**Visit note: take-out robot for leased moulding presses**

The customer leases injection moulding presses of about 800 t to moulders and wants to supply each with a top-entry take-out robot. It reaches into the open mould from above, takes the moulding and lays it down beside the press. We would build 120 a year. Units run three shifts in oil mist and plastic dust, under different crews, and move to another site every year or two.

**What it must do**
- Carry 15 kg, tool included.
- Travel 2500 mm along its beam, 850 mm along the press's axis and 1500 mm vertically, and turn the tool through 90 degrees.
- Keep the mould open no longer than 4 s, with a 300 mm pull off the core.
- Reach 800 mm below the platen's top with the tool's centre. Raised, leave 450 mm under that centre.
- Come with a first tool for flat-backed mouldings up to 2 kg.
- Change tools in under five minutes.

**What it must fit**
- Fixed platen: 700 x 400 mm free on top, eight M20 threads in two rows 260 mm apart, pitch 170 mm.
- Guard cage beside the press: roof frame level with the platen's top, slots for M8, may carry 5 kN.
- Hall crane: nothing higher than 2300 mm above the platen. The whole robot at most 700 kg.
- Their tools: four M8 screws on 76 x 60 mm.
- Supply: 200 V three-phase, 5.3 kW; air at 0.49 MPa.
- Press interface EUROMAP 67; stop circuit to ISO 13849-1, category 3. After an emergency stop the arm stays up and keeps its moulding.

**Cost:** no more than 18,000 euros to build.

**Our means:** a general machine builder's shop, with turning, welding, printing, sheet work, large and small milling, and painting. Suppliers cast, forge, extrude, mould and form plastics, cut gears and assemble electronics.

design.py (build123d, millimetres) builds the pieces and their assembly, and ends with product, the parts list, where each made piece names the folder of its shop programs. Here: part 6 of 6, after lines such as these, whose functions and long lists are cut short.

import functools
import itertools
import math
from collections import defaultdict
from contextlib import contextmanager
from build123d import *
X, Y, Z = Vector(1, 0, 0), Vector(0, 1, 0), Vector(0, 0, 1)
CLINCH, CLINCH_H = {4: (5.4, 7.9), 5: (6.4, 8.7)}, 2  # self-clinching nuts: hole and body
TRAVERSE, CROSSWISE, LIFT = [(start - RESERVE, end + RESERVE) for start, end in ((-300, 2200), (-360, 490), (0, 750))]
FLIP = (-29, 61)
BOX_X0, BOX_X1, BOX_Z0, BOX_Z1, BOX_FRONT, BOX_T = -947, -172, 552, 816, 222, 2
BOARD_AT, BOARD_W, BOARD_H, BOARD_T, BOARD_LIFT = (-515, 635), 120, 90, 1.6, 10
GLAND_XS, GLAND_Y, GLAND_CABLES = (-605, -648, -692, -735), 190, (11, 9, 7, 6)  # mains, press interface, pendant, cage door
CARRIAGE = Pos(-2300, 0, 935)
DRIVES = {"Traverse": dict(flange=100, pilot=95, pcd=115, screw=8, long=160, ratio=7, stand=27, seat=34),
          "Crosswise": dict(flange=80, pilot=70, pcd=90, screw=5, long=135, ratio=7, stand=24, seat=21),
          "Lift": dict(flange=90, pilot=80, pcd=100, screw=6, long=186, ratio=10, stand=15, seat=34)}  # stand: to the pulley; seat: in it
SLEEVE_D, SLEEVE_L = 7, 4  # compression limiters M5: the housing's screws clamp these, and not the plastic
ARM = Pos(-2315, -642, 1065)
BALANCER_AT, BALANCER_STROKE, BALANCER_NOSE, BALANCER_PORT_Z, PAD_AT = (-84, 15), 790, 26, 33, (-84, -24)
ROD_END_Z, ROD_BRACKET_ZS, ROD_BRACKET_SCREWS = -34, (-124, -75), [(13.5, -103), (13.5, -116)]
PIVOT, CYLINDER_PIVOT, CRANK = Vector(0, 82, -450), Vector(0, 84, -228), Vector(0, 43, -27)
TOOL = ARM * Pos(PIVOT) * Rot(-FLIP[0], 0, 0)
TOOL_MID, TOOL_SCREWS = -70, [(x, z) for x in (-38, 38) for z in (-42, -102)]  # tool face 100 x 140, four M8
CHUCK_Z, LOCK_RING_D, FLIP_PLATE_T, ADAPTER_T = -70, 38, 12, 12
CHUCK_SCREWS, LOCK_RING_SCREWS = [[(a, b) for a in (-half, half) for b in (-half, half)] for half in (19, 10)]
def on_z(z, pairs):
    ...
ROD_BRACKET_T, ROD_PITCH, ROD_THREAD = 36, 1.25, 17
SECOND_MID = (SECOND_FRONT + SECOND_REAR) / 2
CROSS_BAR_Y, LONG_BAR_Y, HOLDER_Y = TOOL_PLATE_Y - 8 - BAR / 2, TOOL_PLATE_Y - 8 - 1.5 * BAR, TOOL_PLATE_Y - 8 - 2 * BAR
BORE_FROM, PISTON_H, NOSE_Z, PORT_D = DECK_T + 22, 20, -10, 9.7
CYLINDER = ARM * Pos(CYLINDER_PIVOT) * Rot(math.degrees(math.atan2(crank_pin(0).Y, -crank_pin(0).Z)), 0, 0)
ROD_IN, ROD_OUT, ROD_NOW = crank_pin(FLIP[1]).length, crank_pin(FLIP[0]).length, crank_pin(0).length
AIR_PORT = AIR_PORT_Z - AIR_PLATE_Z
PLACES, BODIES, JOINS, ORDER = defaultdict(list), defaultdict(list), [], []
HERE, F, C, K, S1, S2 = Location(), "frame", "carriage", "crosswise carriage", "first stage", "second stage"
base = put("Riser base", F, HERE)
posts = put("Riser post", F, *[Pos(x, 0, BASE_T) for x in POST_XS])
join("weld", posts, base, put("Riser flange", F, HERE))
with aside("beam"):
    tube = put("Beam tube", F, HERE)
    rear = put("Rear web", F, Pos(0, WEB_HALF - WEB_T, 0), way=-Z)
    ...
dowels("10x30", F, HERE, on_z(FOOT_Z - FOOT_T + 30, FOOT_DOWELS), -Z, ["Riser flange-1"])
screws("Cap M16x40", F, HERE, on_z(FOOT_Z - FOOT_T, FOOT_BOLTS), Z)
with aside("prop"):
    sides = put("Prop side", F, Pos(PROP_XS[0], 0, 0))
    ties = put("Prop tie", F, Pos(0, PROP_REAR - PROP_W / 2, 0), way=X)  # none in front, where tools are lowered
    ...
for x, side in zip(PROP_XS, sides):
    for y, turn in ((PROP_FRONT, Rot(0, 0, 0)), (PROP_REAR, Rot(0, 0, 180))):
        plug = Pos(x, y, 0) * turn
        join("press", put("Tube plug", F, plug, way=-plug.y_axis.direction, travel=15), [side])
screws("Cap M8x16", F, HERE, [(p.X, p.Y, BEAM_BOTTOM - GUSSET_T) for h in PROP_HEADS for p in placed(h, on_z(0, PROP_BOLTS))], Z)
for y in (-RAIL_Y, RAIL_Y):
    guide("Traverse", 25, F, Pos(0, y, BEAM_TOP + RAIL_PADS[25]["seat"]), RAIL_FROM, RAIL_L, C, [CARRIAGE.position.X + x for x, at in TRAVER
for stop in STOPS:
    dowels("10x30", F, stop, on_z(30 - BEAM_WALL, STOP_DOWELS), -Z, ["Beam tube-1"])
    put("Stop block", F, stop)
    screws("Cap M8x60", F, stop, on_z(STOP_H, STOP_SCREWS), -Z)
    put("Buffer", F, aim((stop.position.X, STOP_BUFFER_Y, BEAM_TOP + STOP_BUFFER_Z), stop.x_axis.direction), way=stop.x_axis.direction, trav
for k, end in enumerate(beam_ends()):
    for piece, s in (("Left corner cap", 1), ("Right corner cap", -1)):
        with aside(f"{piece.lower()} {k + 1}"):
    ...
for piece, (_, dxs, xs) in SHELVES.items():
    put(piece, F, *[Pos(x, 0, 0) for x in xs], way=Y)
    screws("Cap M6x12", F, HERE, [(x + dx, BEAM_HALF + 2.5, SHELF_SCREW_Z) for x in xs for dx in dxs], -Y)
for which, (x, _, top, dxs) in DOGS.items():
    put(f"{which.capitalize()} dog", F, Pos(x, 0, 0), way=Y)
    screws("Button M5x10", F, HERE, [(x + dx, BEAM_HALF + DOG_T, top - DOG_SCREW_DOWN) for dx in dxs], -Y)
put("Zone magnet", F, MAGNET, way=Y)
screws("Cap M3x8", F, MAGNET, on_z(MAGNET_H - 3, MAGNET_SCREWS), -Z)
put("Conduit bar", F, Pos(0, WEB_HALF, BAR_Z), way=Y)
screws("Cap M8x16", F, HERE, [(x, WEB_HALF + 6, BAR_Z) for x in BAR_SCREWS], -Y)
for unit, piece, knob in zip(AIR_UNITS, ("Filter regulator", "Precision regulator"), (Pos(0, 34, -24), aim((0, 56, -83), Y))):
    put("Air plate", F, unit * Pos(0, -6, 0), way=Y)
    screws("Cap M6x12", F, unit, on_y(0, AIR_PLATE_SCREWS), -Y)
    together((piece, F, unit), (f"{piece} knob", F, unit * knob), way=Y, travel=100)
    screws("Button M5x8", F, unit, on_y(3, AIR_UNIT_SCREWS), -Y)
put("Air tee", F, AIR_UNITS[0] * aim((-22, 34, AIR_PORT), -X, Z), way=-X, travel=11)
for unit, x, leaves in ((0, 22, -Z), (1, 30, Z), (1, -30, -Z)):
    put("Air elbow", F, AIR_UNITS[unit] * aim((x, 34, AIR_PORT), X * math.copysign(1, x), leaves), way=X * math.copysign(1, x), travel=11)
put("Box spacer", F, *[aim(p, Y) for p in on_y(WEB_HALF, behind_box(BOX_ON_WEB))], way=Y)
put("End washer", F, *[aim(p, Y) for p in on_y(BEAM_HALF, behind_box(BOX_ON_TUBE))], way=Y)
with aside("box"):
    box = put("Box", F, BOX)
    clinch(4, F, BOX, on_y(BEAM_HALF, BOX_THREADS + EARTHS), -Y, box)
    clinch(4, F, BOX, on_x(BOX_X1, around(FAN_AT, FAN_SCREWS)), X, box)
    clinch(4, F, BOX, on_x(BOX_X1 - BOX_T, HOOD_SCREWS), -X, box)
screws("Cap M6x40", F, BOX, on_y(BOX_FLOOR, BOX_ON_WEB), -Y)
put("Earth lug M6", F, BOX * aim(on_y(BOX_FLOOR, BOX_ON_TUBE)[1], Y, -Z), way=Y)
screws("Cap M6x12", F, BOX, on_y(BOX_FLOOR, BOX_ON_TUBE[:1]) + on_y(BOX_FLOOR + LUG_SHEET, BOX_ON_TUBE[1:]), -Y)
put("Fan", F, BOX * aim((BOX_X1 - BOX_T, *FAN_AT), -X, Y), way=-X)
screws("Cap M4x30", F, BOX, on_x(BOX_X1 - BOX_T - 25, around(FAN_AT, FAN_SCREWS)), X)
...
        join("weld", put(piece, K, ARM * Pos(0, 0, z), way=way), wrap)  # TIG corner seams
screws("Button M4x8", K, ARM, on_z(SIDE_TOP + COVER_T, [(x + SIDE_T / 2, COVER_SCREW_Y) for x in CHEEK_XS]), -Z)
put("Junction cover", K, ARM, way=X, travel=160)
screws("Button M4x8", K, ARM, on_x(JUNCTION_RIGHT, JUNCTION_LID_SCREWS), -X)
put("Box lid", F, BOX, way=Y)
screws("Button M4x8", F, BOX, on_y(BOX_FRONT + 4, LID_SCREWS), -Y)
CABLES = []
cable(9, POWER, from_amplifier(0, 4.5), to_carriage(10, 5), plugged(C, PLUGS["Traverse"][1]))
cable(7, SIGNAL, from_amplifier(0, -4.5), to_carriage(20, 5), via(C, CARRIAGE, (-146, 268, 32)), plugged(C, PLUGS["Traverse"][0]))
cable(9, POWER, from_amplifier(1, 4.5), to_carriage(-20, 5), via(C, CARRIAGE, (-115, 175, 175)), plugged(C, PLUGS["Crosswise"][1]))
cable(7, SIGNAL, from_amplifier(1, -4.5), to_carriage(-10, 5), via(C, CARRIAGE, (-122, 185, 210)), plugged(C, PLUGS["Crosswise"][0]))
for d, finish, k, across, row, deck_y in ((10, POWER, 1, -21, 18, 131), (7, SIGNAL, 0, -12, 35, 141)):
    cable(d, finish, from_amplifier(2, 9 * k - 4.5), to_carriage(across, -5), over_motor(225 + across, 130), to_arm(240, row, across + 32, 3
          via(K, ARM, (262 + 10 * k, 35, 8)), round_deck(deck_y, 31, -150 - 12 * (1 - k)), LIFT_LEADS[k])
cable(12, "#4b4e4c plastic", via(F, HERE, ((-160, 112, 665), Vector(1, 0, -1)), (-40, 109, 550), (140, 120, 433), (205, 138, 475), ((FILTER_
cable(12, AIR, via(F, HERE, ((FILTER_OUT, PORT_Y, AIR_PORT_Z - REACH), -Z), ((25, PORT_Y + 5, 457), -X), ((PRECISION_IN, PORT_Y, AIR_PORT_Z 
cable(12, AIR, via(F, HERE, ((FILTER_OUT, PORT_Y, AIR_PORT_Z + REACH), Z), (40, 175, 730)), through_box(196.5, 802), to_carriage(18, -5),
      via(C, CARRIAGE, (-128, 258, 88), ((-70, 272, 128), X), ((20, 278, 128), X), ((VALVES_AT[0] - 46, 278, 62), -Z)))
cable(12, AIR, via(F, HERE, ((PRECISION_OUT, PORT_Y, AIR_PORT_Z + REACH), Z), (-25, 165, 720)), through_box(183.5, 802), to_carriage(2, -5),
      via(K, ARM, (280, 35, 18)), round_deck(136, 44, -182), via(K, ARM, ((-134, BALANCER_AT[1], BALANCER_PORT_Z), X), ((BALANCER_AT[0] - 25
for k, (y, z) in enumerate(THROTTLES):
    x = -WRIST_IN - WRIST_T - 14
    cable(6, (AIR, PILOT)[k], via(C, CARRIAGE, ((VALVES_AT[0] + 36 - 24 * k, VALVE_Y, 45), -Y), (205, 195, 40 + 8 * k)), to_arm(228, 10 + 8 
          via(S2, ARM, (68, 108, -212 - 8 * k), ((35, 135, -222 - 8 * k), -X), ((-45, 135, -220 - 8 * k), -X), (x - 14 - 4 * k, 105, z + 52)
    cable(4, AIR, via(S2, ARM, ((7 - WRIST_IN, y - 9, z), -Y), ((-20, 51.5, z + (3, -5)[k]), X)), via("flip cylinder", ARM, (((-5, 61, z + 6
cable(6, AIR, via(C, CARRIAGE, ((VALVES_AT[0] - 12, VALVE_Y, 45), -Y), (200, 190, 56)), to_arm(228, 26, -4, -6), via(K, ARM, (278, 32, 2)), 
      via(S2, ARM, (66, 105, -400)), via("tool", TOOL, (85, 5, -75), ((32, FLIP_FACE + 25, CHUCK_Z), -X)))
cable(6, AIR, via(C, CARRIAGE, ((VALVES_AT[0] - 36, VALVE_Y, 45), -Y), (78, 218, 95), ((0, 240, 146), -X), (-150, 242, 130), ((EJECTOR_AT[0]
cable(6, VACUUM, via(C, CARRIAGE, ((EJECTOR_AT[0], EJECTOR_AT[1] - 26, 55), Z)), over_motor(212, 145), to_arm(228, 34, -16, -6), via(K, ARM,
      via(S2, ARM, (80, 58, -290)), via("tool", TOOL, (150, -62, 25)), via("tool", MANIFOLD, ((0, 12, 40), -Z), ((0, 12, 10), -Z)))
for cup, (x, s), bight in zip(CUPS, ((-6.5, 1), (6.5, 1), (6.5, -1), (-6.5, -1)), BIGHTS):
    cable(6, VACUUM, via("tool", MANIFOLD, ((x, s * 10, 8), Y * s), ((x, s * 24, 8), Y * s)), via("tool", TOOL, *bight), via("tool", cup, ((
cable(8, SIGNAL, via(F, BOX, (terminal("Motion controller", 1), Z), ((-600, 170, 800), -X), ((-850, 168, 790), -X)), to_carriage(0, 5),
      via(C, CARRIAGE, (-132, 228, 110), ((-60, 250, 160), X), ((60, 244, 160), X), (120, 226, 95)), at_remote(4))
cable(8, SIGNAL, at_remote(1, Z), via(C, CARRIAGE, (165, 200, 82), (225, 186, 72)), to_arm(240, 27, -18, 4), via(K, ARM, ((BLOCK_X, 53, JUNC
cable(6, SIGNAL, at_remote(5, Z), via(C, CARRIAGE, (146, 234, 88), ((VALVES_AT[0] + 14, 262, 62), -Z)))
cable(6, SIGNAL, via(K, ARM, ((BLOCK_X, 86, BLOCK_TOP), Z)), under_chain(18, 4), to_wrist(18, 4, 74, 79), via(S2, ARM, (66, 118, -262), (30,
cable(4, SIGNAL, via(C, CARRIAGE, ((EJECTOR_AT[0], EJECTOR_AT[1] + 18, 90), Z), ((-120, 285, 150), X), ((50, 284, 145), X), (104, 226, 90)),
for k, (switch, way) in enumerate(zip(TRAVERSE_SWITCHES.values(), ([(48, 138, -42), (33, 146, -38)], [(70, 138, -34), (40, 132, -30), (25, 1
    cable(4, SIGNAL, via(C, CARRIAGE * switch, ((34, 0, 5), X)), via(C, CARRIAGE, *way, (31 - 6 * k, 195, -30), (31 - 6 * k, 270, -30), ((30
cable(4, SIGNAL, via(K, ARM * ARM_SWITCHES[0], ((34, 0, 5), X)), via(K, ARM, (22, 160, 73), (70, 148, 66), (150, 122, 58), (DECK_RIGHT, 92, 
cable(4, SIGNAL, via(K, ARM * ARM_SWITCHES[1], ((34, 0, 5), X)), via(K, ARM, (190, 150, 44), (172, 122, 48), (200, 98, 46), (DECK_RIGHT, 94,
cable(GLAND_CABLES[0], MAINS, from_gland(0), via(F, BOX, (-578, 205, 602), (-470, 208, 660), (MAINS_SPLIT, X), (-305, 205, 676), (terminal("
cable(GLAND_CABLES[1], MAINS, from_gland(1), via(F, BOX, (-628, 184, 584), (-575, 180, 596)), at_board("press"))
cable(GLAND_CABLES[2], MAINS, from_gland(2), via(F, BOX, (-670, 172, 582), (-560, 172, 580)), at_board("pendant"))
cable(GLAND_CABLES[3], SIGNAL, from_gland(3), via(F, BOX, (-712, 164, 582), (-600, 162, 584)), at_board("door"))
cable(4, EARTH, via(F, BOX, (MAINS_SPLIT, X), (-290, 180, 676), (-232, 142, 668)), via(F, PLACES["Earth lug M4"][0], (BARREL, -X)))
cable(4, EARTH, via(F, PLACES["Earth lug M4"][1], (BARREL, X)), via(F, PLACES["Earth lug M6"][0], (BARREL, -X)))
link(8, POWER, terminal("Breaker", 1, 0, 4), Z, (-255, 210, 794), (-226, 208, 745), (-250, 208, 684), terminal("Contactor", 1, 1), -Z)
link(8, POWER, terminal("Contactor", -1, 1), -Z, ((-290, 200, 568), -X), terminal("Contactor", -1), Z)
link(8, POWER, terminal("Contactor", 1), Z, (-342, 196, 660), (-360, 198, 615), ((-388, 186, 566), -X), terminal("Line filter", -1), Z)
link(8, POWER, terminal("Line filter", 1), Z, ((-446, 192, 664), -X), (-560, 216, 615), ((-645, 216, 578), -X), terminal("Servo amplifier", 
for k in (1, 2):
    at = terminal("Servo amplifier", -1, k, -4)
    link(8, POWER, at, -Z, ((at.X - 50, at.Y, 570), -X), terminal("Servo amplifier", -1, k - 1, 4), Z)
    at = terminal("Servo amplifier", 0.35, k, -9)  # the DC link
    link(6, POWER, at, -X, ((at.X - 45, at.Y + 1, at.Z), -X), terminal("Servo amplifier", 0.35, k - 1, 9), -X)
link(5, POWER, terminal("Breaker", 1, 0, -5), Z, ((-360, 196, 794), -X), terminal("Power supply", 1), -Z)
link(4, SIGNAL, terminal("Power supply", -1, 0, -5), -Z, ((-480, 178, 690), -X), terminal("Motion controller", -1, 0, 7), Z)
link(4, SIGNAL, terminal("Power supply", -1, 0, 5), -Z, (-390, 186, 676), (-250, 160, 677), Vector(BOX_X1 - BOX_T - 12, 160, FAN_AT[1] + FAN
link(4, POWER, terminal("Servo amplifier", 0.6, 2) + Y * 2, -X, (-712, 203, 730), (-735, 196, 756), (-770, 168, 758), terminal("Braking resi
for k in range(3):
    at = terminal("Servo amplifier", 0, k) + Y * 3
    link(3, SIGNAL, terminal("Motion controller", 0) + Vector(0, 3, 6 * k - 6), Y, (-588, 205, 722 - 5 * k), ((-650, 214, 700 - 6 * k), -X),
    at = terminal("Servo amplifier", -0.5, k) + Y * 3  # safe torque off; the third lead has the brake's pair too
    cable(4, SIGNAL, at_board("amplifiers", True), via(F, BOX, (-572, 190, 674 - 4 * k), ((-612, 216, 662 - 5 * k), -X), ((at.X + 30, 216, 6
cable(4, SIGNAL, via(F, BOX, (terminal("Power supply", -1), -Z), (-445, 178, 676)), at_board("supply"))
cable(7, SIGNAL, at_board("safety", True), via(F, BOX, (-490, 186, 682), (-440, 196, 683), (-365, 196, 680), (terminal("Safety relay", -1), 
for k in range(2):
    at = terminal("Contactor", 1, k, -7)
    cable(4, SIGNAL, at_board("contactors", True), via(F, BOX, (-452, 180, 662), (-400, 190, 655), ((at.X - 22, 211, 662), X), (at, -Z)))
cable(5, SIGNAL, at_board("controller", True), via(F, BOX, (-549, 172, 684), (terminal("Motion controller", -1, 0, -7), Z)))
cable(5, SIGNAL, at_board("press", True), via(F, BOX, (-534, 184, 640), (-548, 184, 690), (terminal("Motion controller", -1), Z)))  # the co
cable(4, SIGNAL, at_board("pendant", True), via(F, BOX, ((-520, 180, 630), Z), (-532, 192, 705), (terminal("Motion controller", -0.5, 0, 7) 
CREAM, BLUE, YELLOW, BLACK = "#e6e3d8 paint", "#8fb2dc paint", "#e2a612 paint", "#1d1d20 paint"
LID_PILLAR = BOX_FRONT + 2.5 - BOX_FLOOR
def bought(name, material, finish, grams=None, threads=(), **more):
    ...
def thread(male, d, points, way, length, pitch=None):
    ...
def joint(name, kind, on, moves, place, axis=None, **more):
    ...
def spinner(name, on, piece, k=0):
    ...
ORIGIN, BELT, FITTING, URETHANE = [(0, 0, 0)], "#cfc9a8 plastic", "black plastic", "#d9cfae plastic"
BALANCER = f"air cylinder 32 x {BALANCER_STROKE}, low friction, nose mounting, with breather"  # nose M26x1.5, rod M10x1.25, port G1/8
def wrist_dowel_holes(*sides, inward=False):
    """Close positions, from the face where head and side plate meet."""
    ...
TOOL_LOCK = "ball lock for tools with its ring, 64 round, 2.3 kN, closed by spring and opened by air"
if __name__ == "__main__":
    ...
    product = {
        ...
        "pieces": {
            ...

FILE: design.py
        "Balancer rod": bought(BALANCER, "steel", "chrome", 820, thread(True, 10, [(0, 0, ROD_END_Z)], -Z, 14, ROD_PITCH)),
        "Balancer nut": bought("mounting nut M26x1.5", "steel", "zinc steel", threads=thread(False, BALANCER_NOSE, ORIGIN, Z, 8, 1.5)),
        "Floating joint": bought("floating joint M10x1.25", "steel", "zinc steel", 70, thread(False, 10, [(0, 0, ROD_END_Z)], -Z, 16, ROD_PITCH) + thread(True, 10, [(0, 0, ROD_BRACKET_ZS[1])], -Z, 15, ROD_PITCH)),
        "Port fitting": bought("push-in fitting G1/8 for 12 tube", "brass", "nickel", 30, thread(True, PORT_D, ORIGIN, -Z, 7, 0.91)),
        "Flip cylinder": bought("air cylinder 63 x 72 with rear eye, rod end, cushions and two reed switches", "aluminium", "aluminium", 750),
        "Flip rod": bought("air cylinder 63 x 72 with rear eye, rod end, cushions and two reed switches", "steel", "chrome", 480),
        "Chuck lock": bought(TOOL_LOCK, "aluminium", BLACK, 380, thread(False, 5, on_z(0, CHUCK_SCREWS), Z, 14)),
        "Lock ring": bought(TOOL_LOCK, "steel", "blackened steel", 75, thread(False, 4, on_z(-FLIP_PLATE_T, LOCK_RING_SCREWS), Z, FLIP_PLATE_T)),
        "Housing sleeve": bought(f"compression limiter, split steel sleeve M5 x {SLEEVE_L} for a {SLEEVE_D} hole", "steel", "zinc steel"),
        "Tube plug": bought("ribbed plug for tube 40 x 30 x 2", "HDPE", "#e2a612 plastic"),
        "Throttle": bought("exhaust throttle elbow M5 for 6 tube", "brass", "dark grey plastic", 14, thread(True, 5, ORIGIN, -Z, 5)),
        "Inner elbow": bought("push-in elbow M5 for 4 tube", "brass", FITTING, 4, thread(True, 5, ORIGIN, -Z, 5)),
        "Cup elbow": bought("banjo elbow M6 for 6 tube, with sealant on its thread", "brass", FITTING, 9, thread(True, 6, ORIGIN, -Z, 14)),
        "Air elbow": bought("push-in elbow G1/4 for 12 tube", "brass", FITTING, 35, thread(True, 13.2, ORIGIN, -Z, 9, 1.34)),
        "Air tee": bought("push-in tee G1/4 for 12 tube", "brass", FITTING, 45, thread(True, 13.2, ORIGIN, -Z, 9, 1.34)),
        "Suction cup": bought("bellows suction cup 34 with M6 nipple", "rubber NBR", "#4f7394 rubber", 12, thread(True, 6, ORIGIN, -Z, 7)),
        "Slot nut": bought("slot nut M5 for slot 6", "steel", "zinc steel", threads=thread(False, 5, [(0, 0, -0.5)], -Z, 4.7)),
        "Bar cap": bought("end cap for profile 20 x 20", "PA6", "#c8423c plastic"),
        "Vacuum manifold": bought("push-in vacuum manifold for 6 tube", "aluminium", FITTING, 35),
        **{f"{name}{part}": bought(unit, "aluminium", finish, grams, () if part else [t for s in (-1, 1) for t in thread(False, 13.2, [(s * half, 34, AIR_PORT)], X * -s, 11, 1.34)])
           for name, unit, half in (("Filter regulator", "filter regulator G1/4, 0.05 to 0.85 MPa, with gauge and bracket", 22), ("Precision regulator", "precision regulator G1/4 with gauge and bracket", 30))
           for part, finish, grams in (("", "#aaa698 paint", 480), (" knob", FITTING, 25))},
        "Valve manifold": bought("manifold of four double-solenoid valves 24 V 1 W, with two regulators and gauges", "aluminium", "#5c5c5c paint", 1300),
        "Vacuum ejector": bought("vacuum ejector 24 V with filter and switch", "aluminium", "grey plastic", 280),
        "Proximity switch": bought("inductive proximity switch 24 V PNP, 5 mm on any metal", "PBT-GF30", "#d8a020 plastic", 40),
        "Zone switch": bought("bistable magnetic switch 24 V 0.5 A, 12 mm", "PBT-GF30", FITTING, 40), "Zone magnet": bought("permanent magnet in a screw-on housing 34 x 14 x 8", "PBT-GF30", FITTING, 15),
        "Cable tie": bought("cable tie 4.8 on an adhesive mount 25 x 25", "PA6", FITTING, 4),
        "Motor plug": bought("round keyed motor connector with cable clamp", "aluminium", "#5b5d58 paint", 70, thread(True, 20, ORIGIN, -Z, 8, 1.5)),
        "Elbow plug": bought("round keyed motor connector, angled, with cable clamp", "aluminium", "#5b5d58 paint", 90, thread(True, 20, ORIGIN, -Z, 8, 1.5)),
        "Servo amplifier": bought("servo amplifier 200 V 1.5 kW, 28 A peak, with two-channel safe torque off and DC-link terminals", "aluminium", "light grey plastic", 1700),
        "Motion controller": bought("three-axis motion controller 24 V 10 W with field bus, pendant port, 16 inputs and 8 volt-free outputs", "ABS", "dark grey plastic", 400),
        "Braking resistor": bought("braking resistor 30 ohm 200 W with thermal cut-out", "aluminium", "aluminium", 300),
        "Power supply": bought("power supply 200 V to 24 V 5 A, with input fuse and current limit", "aluminium", "zinc steel", 650),
        "Line filter": bought("three-phase line filter 250 V 20 A", "steel", "zinc steel", 700),
        "Breaker": bought("three-pole circuit breaker 20 A", "bakelite", "light grey plastic", 380),
        "Contactor": bought("three-pole contactor 25 A with mirror contact, coil 24 V 5 W", "bakelite", "dark grey plastic", 480),
        "Safety relay": bought("safety relay 24 V 3 W, PL e, two two-channel inputs with cross-short detection, supervised reset, feedback loop, two 3 A outputs delayed 0.5 s", "PA6", "#e2c21a plastic", 320),
        "Remote terminal": bought("field bus terminal 24 V 2 W, 16 inputs, 8 outputs with a supply of their own, and 4 through terminals", "PA6", "grey plastic", 110),
        "Terminal block": bought("plug-in terminal block, 16 poles, 20 A", "PA6", "grey plastic", 60),
        "Fan": bought("fan 60 x 25, 24 V 2 W, with finger guard", "PBT-GF30", FITTING, 60),
        **{f"Gland {d}": bought(f"cable gland M20x1.5 for {d} cable", "PA6", FITTING if d == GLAND_CABLES[-1] else "light grey plastic", 12, thread(True, 20, ORIGIN, -Z, 10, 1.5)) for d in GLAND_CABLES},
        "Gland nut": bought("lock nut M20x1.5", "PA6", "light grey plastic", 3, thread(False, 20, ORIGIN, Z, 6, 1.5)),
        "Large grommet": bought("open grommet for a 50 hole", "rubber", "black rubber"), "Small grommet": bought("open grommet for a 30 hole", "rubber", "black rubber"),
        **{name: bought(f"hexagon pillar M4 x {length}, male and female", "brass", "nickel", threads=thread(True, 4, ORIGIN, -Z, BOX_T + CLINCH_H) + thread(False, 4, [(0, 0, length)], -Z, 8)) for name, length in (("Board pillar", BOARD_LIFT), ("Lid pillar", LID_PILLAR))},
        },
        "bodies": dict(BODIES),
        "joins": JOINS,
        "joints": [
            joint("traverse", "slide", F, C, CARRIAGE, X, range=list(TRAVERSE)),  # at its outer end, the prop's long brace leaves room for a moulding 560 wide
            joint("crosswise", "slide", C, K, ARM, -Y, range=list(CROSSWISE)),
            joint("lift", "slide", K, S1, ARM, -Z, range=list(LIFT)),
            joint("telescope", "slide", S1, S2, ARM * Pos(0, SECOND_MID, 0), -Z, range=list(LIFT)),  # doubles the lift to 1500
            joint("flip", "hinge", S2, "tool", TOOL, X, range=list(FLIP)),
            joint("flip cylinder", "hinge", S2, "flip cylinder", CYLINDER, X),
            joint("flip rod", "slide", "flip cylinder", "flip rod", CYLINDER, -CYLINDER.z_axis.direction, range=[ROD_IN - ROD_NOW, ROD_OUT - ROD_NOW]),
            *[spinner(f"{drive.lower()} {part}", body, f"{drive} gearhead") for drive, body in (("Traverse", C), ("Crosswise", C), ("Lift", K)) for part in ("output", "rotor")],
            spinner("lift shaft", K, "Lift pulley"),
            spinner("traverse roller 1", C, "Roller", 0), spinner("traverse roller 2", C, "Roller", 1), spinner("lift roller 1", K, "Roller", 2), spinner("lift roller 2", K, "Roller", 3),
            spinner("crosswise idler", C, "Crosswise idler"), spinner("upper idler", S1, "Idler", 0), spinner("lower idler", S1, "Idler", 1)],
        "loops": [{"between": ["flip rod", "tool"], "at": list((TOOL * Pos(CRANK)).position), "axis": [1, 0, 0]}],
        "stops": [{"joint": "traverse", "at": TRAVERSE[0], "between": ["Striker-1", "Buffer-1"]}, {"joint": "traverse", "at": TRAVERSE[1], "between": ["Striker-2", "Buffer-2"]},
                  {"joint": "crosswise", "at": CROSSWISE[0], "between": ["Short buffer-3", "Rear stop-1"]}, {"joint": "crosswise", "at": CROSSWISE[1], "between": ["Front wall-1", "Buffer-3"]},
                  {"joint": "lift", "at": LIFT[0], "between": ["Stop lug-1", "Short buffer-2"]}, {"joint": "lift", "at": LIFT[1], "between": ["Stop lug-2", "Short buffer-1"]},
                  {"joint": "telescope", "at": LIFT[0], "between": ["Catch lug-1", "Stop pad-1"]}, {"joint": "telescope", "at": LIFT[1], "between": ["Catch lug-2", "Stop pad-2"]}],
        "couples": [
            # The traverse belt stands still while its pulley and rollers ride along it, so they turn the other way from wheels that feed a belt
            {"follows": "traverse output", "drive": "traverse", "between": ["Traverse pulley-1", "Traverse belt-1"], "belt": "Traverse belt bight-1"},
            {"follows": "crosswise output", "drive": "crosswise", "between": ["Crosswise pulley-1", "Clamp plate-4"], "belt": "Crosswise belt-1"},
            {"follows": "crosswise idler", "drive": "crosswise output", "between": ["Crosswise idler-1", "Crosswise pulley-1"], "belt": "Crosswise belt-1"},
            {"follows": "lift shaft", "drive": "lift", "between": ["Lift pulley-1", "Lift belt-1"], "belt": "Lift belt bight-1"},
            {"follows": "lift output", "drive": "lift shaft", "between": ["Transfer pulley-1", "Shaft pulley-1"], "belt": "Transfer belt-1"},
            {"follows": "lower idler", "drive": "lift", "between": ["Idler-2", "Clamp plate-3"], "belt": "Doubling belt-1"},
            {"follows": "upper idler", "drive": "lower idler", "between": ["Idler-1", "Idler-2"], "belt": "Doubling belt-1"},
            {"follows": "telescope", "drive": "upper idler", "between": ["Clamp plate-1", "Idler-1"], "belt": "Doubling belt-1"},
            *[{"follows": f"{drive.lower()} rotor", "drive": f"{drive.lower()} output", "ratio": d["ratio"], "between": [f"{drive} gear input-1", f"{drive} gear output-1"], "unit": True} for drive, d in DRIVES.items()],
            # The rollers drive nothing: they are turned by the belt's back, where it bends toward the pulley
            *[{"follows": f"{axis} roller {k % 2 + 1}", "drive": axis, "between": [f"Roller-{k + 1}", f"{axis.capitalize()} belt-1"], "friction": True} for k, axis in enumerate(("traverse", "traverse", "lift", "lift"))]],
        # The cable chains are fast to a body at each end and roll between them; they stop nothing
        "slings": [["Traverse chain-1", F, C], ["Crosswise chain-1", C, K], ["Lift chain-1", K, S2]],
        # Motor torque x ratio x 0.94 / pitch radius; the lift's figures hold at the first stage, and the tool goes twice as fast.
        # The amplifiers limit the peak to twice the rated torque, which the belts bear.
        # The lift's peak, 22 m/s2 at the tool, asks 57 N m of the upright wrist at the rated load, so the controller ramps the tool up and down at no more than 8. While the arm is down, the controller ramps it sideways at 5 m/s2.
        "drives": [{"joint": "traverse", "by": ["Traverse servo-1", "Traverse servo rotor-1"], "rated": 525, "peak": 1050, "speed": 1785},
                   {"joint": "crosswise", "by": ["Crosswise servo-1", "Crosswise servo rotor-1"], "rated": 550, "peak": 1100, "speed": 1285},
                   {"joint": "lift", "by": ["Lift servo-1", "Lift servo rotor-1"], "rated": 1100, "peak": 2200, "speed": 1250, "brake": True},
                   {"joint": "flip", "by": ["Flip cylinder-1", "Flip rod-1"], "rated": 45, "peak": 68, "speed": 120}],  # pulling at 0.49 MPa: at the end of the swing, and in its middle; pushing, it holds the tool upright with 58
        # 15 kg is the wrist's rating, tool included; the four cups of this tool carry mouldings of 2 kg.
        "tools": [{"on": "Flip plate-1", "at": list((TOOL * Pos(0, HOLDER_Y, TOOL_MID)).position), "payload_kg": 15}],

        # Supply rails
        #   200 V three-phase, 15 A (5.3 kVA), from the press: gland, 20 A breaker, two 25 A contactors in series, line filter, three amplifiers.
        #   280 V DC link, common to the amplifiers: the braking resistor on amplifier 3 takes what any axis gives back.
        #   Earth: a screw of its own in the box, and a lead from a second to the beam; the lid by its pillars, each motor by its cable.
        #   24 V, 5 A, from the power supply behind the breaker: controller, pendant, safety relay, interlock board, contactors, fan, valves, switches and brake, 3.2 A in all.
        #   5 V, 0.3 A, from each amplifier to its encoder.
        #   Air, 0.49 MPa: filter regulator to the valve manifold; precision regulator to the balancer.
        # Loads; the lines in the chains are of the highly flexible kind, for bends of five diameters
        #   Traverse servo, 6 A, 12 A peak: amplifier 1, power cable 4 x 1.5 and encoder cable through the traverse chain.
        #   Crosswise servo, 4.4 A, 9 A peak: amplifier 2, power cable 4 x 1.5 and encoder cable through the traverse chain.
        #   Lift servo, 9.3 A, 19 A peak: amplifier 3, power cable 4 x 2.5 + 2 x 0.5 and encoder cable through the traverse and crosswise chains.
        #   Lift brake, 24 V 0.5 A: the interlock board's brake output, by amplifier 3 and the pair in the lift's power cable.
        #   Valves, ejector, the zone switch, three proximity switches and the flip's reed switches: the remote terminal on the carriage, and its bus cable to the controller.
        #   The valves' coils, 24 V 0.1 A: the safety relay's second output, by the interlock board's controller plug and a core of the bus cable.
        #   Pendant, 24 V 0.3 A and a data pair: the controller's pendant port, by four cores of the pendant's cable; its other twelve end on the interlock board.
        #   Fan, 24 V 0.1 A: the power supply, by its own lead.
        # Stop circuit, category 3, hard-wired on the interlock board; the press's interface is EUROMAP 67
        #   Stop buttons of pendant and press, in series on two channels: the safety relay's first input.
        #   Cage door and the press's gates, in series on two channels, bridged in teach mode by the pendant's enabling switch: its second input.
        #   The controller brakes at once; after 0.5 s the relay's outputs drop safe torque off on all amplifiers, one contactor each, the brake and the valves' coils.
        #   The valves stay as they stand, so the wrist, the tool's lock and the vacuum hold.
        #   It starts again only by the pendant's reset button, and only if both contactors' mirror contacts have closed.
        #   To the press, volt-free: two further contacts of the pendant's stop button, and "mould area free" by the force-guided relays K1 (arm-up or zone switch) and K2 (encoders) in series.
        "cables": CABLES,
        "order": ORDER,
        "show": [{"move": {"traverse": 2150, "crosswise": 150, "flip": FLIP[0]}, "seconds": 1.6}, {"move": {"lift": 600}, "seconds": 0.8}, {"move": {"crosswise": 450}, "seconds": 0.5},
                 {"move": {"crosswise": 0}, "seconds": 0.5}, {"move": {"lift": 0}, "seconds": 0.8}, {"move": {"traverse": 0, "flip": FLIP[1]}, "seconds": 1.6},
                 {"move": {"lift": 160}, "seconds": 0.5}, {"move": {"lift": 0, "flip": 0}, "seconds": 0.6}],
        "tolerances": {
            # These are screwed together and squared; then the holes for their pins are drilled through both, and they stay a marked set
            "together": [["Front wall", mate] for mate in ("Deck", "Guide wall", "Motor cheek", "Gear cheek")] + [["Motor cheek", "Gear cheek"], ["Roller bar", "Drive bracket"], ["Block carrier", "First stage"], ["Carriage plate", "Tube lug"]],
            # The wrist's dowels are blind, so their holes are reamed in a jig with ground bushes
            "Wrist head": wrist_dowel_holes(-1, 1, inward=True), "Valve side": wrist_dowel_holes(-1), "Duct side": wrist_dowel_holes(1),
        },
        "stands": False,
        # The riser is bolted to the press's fixed platen; the prop stands on the guard cage, whose roof is taken as level with the platen
        "mounted": ["Riser base-1", "Prop side-1", "Prop side-2"],
        "spec": {"grams": 600000, "volts": 200, "watts": 5300},
    }
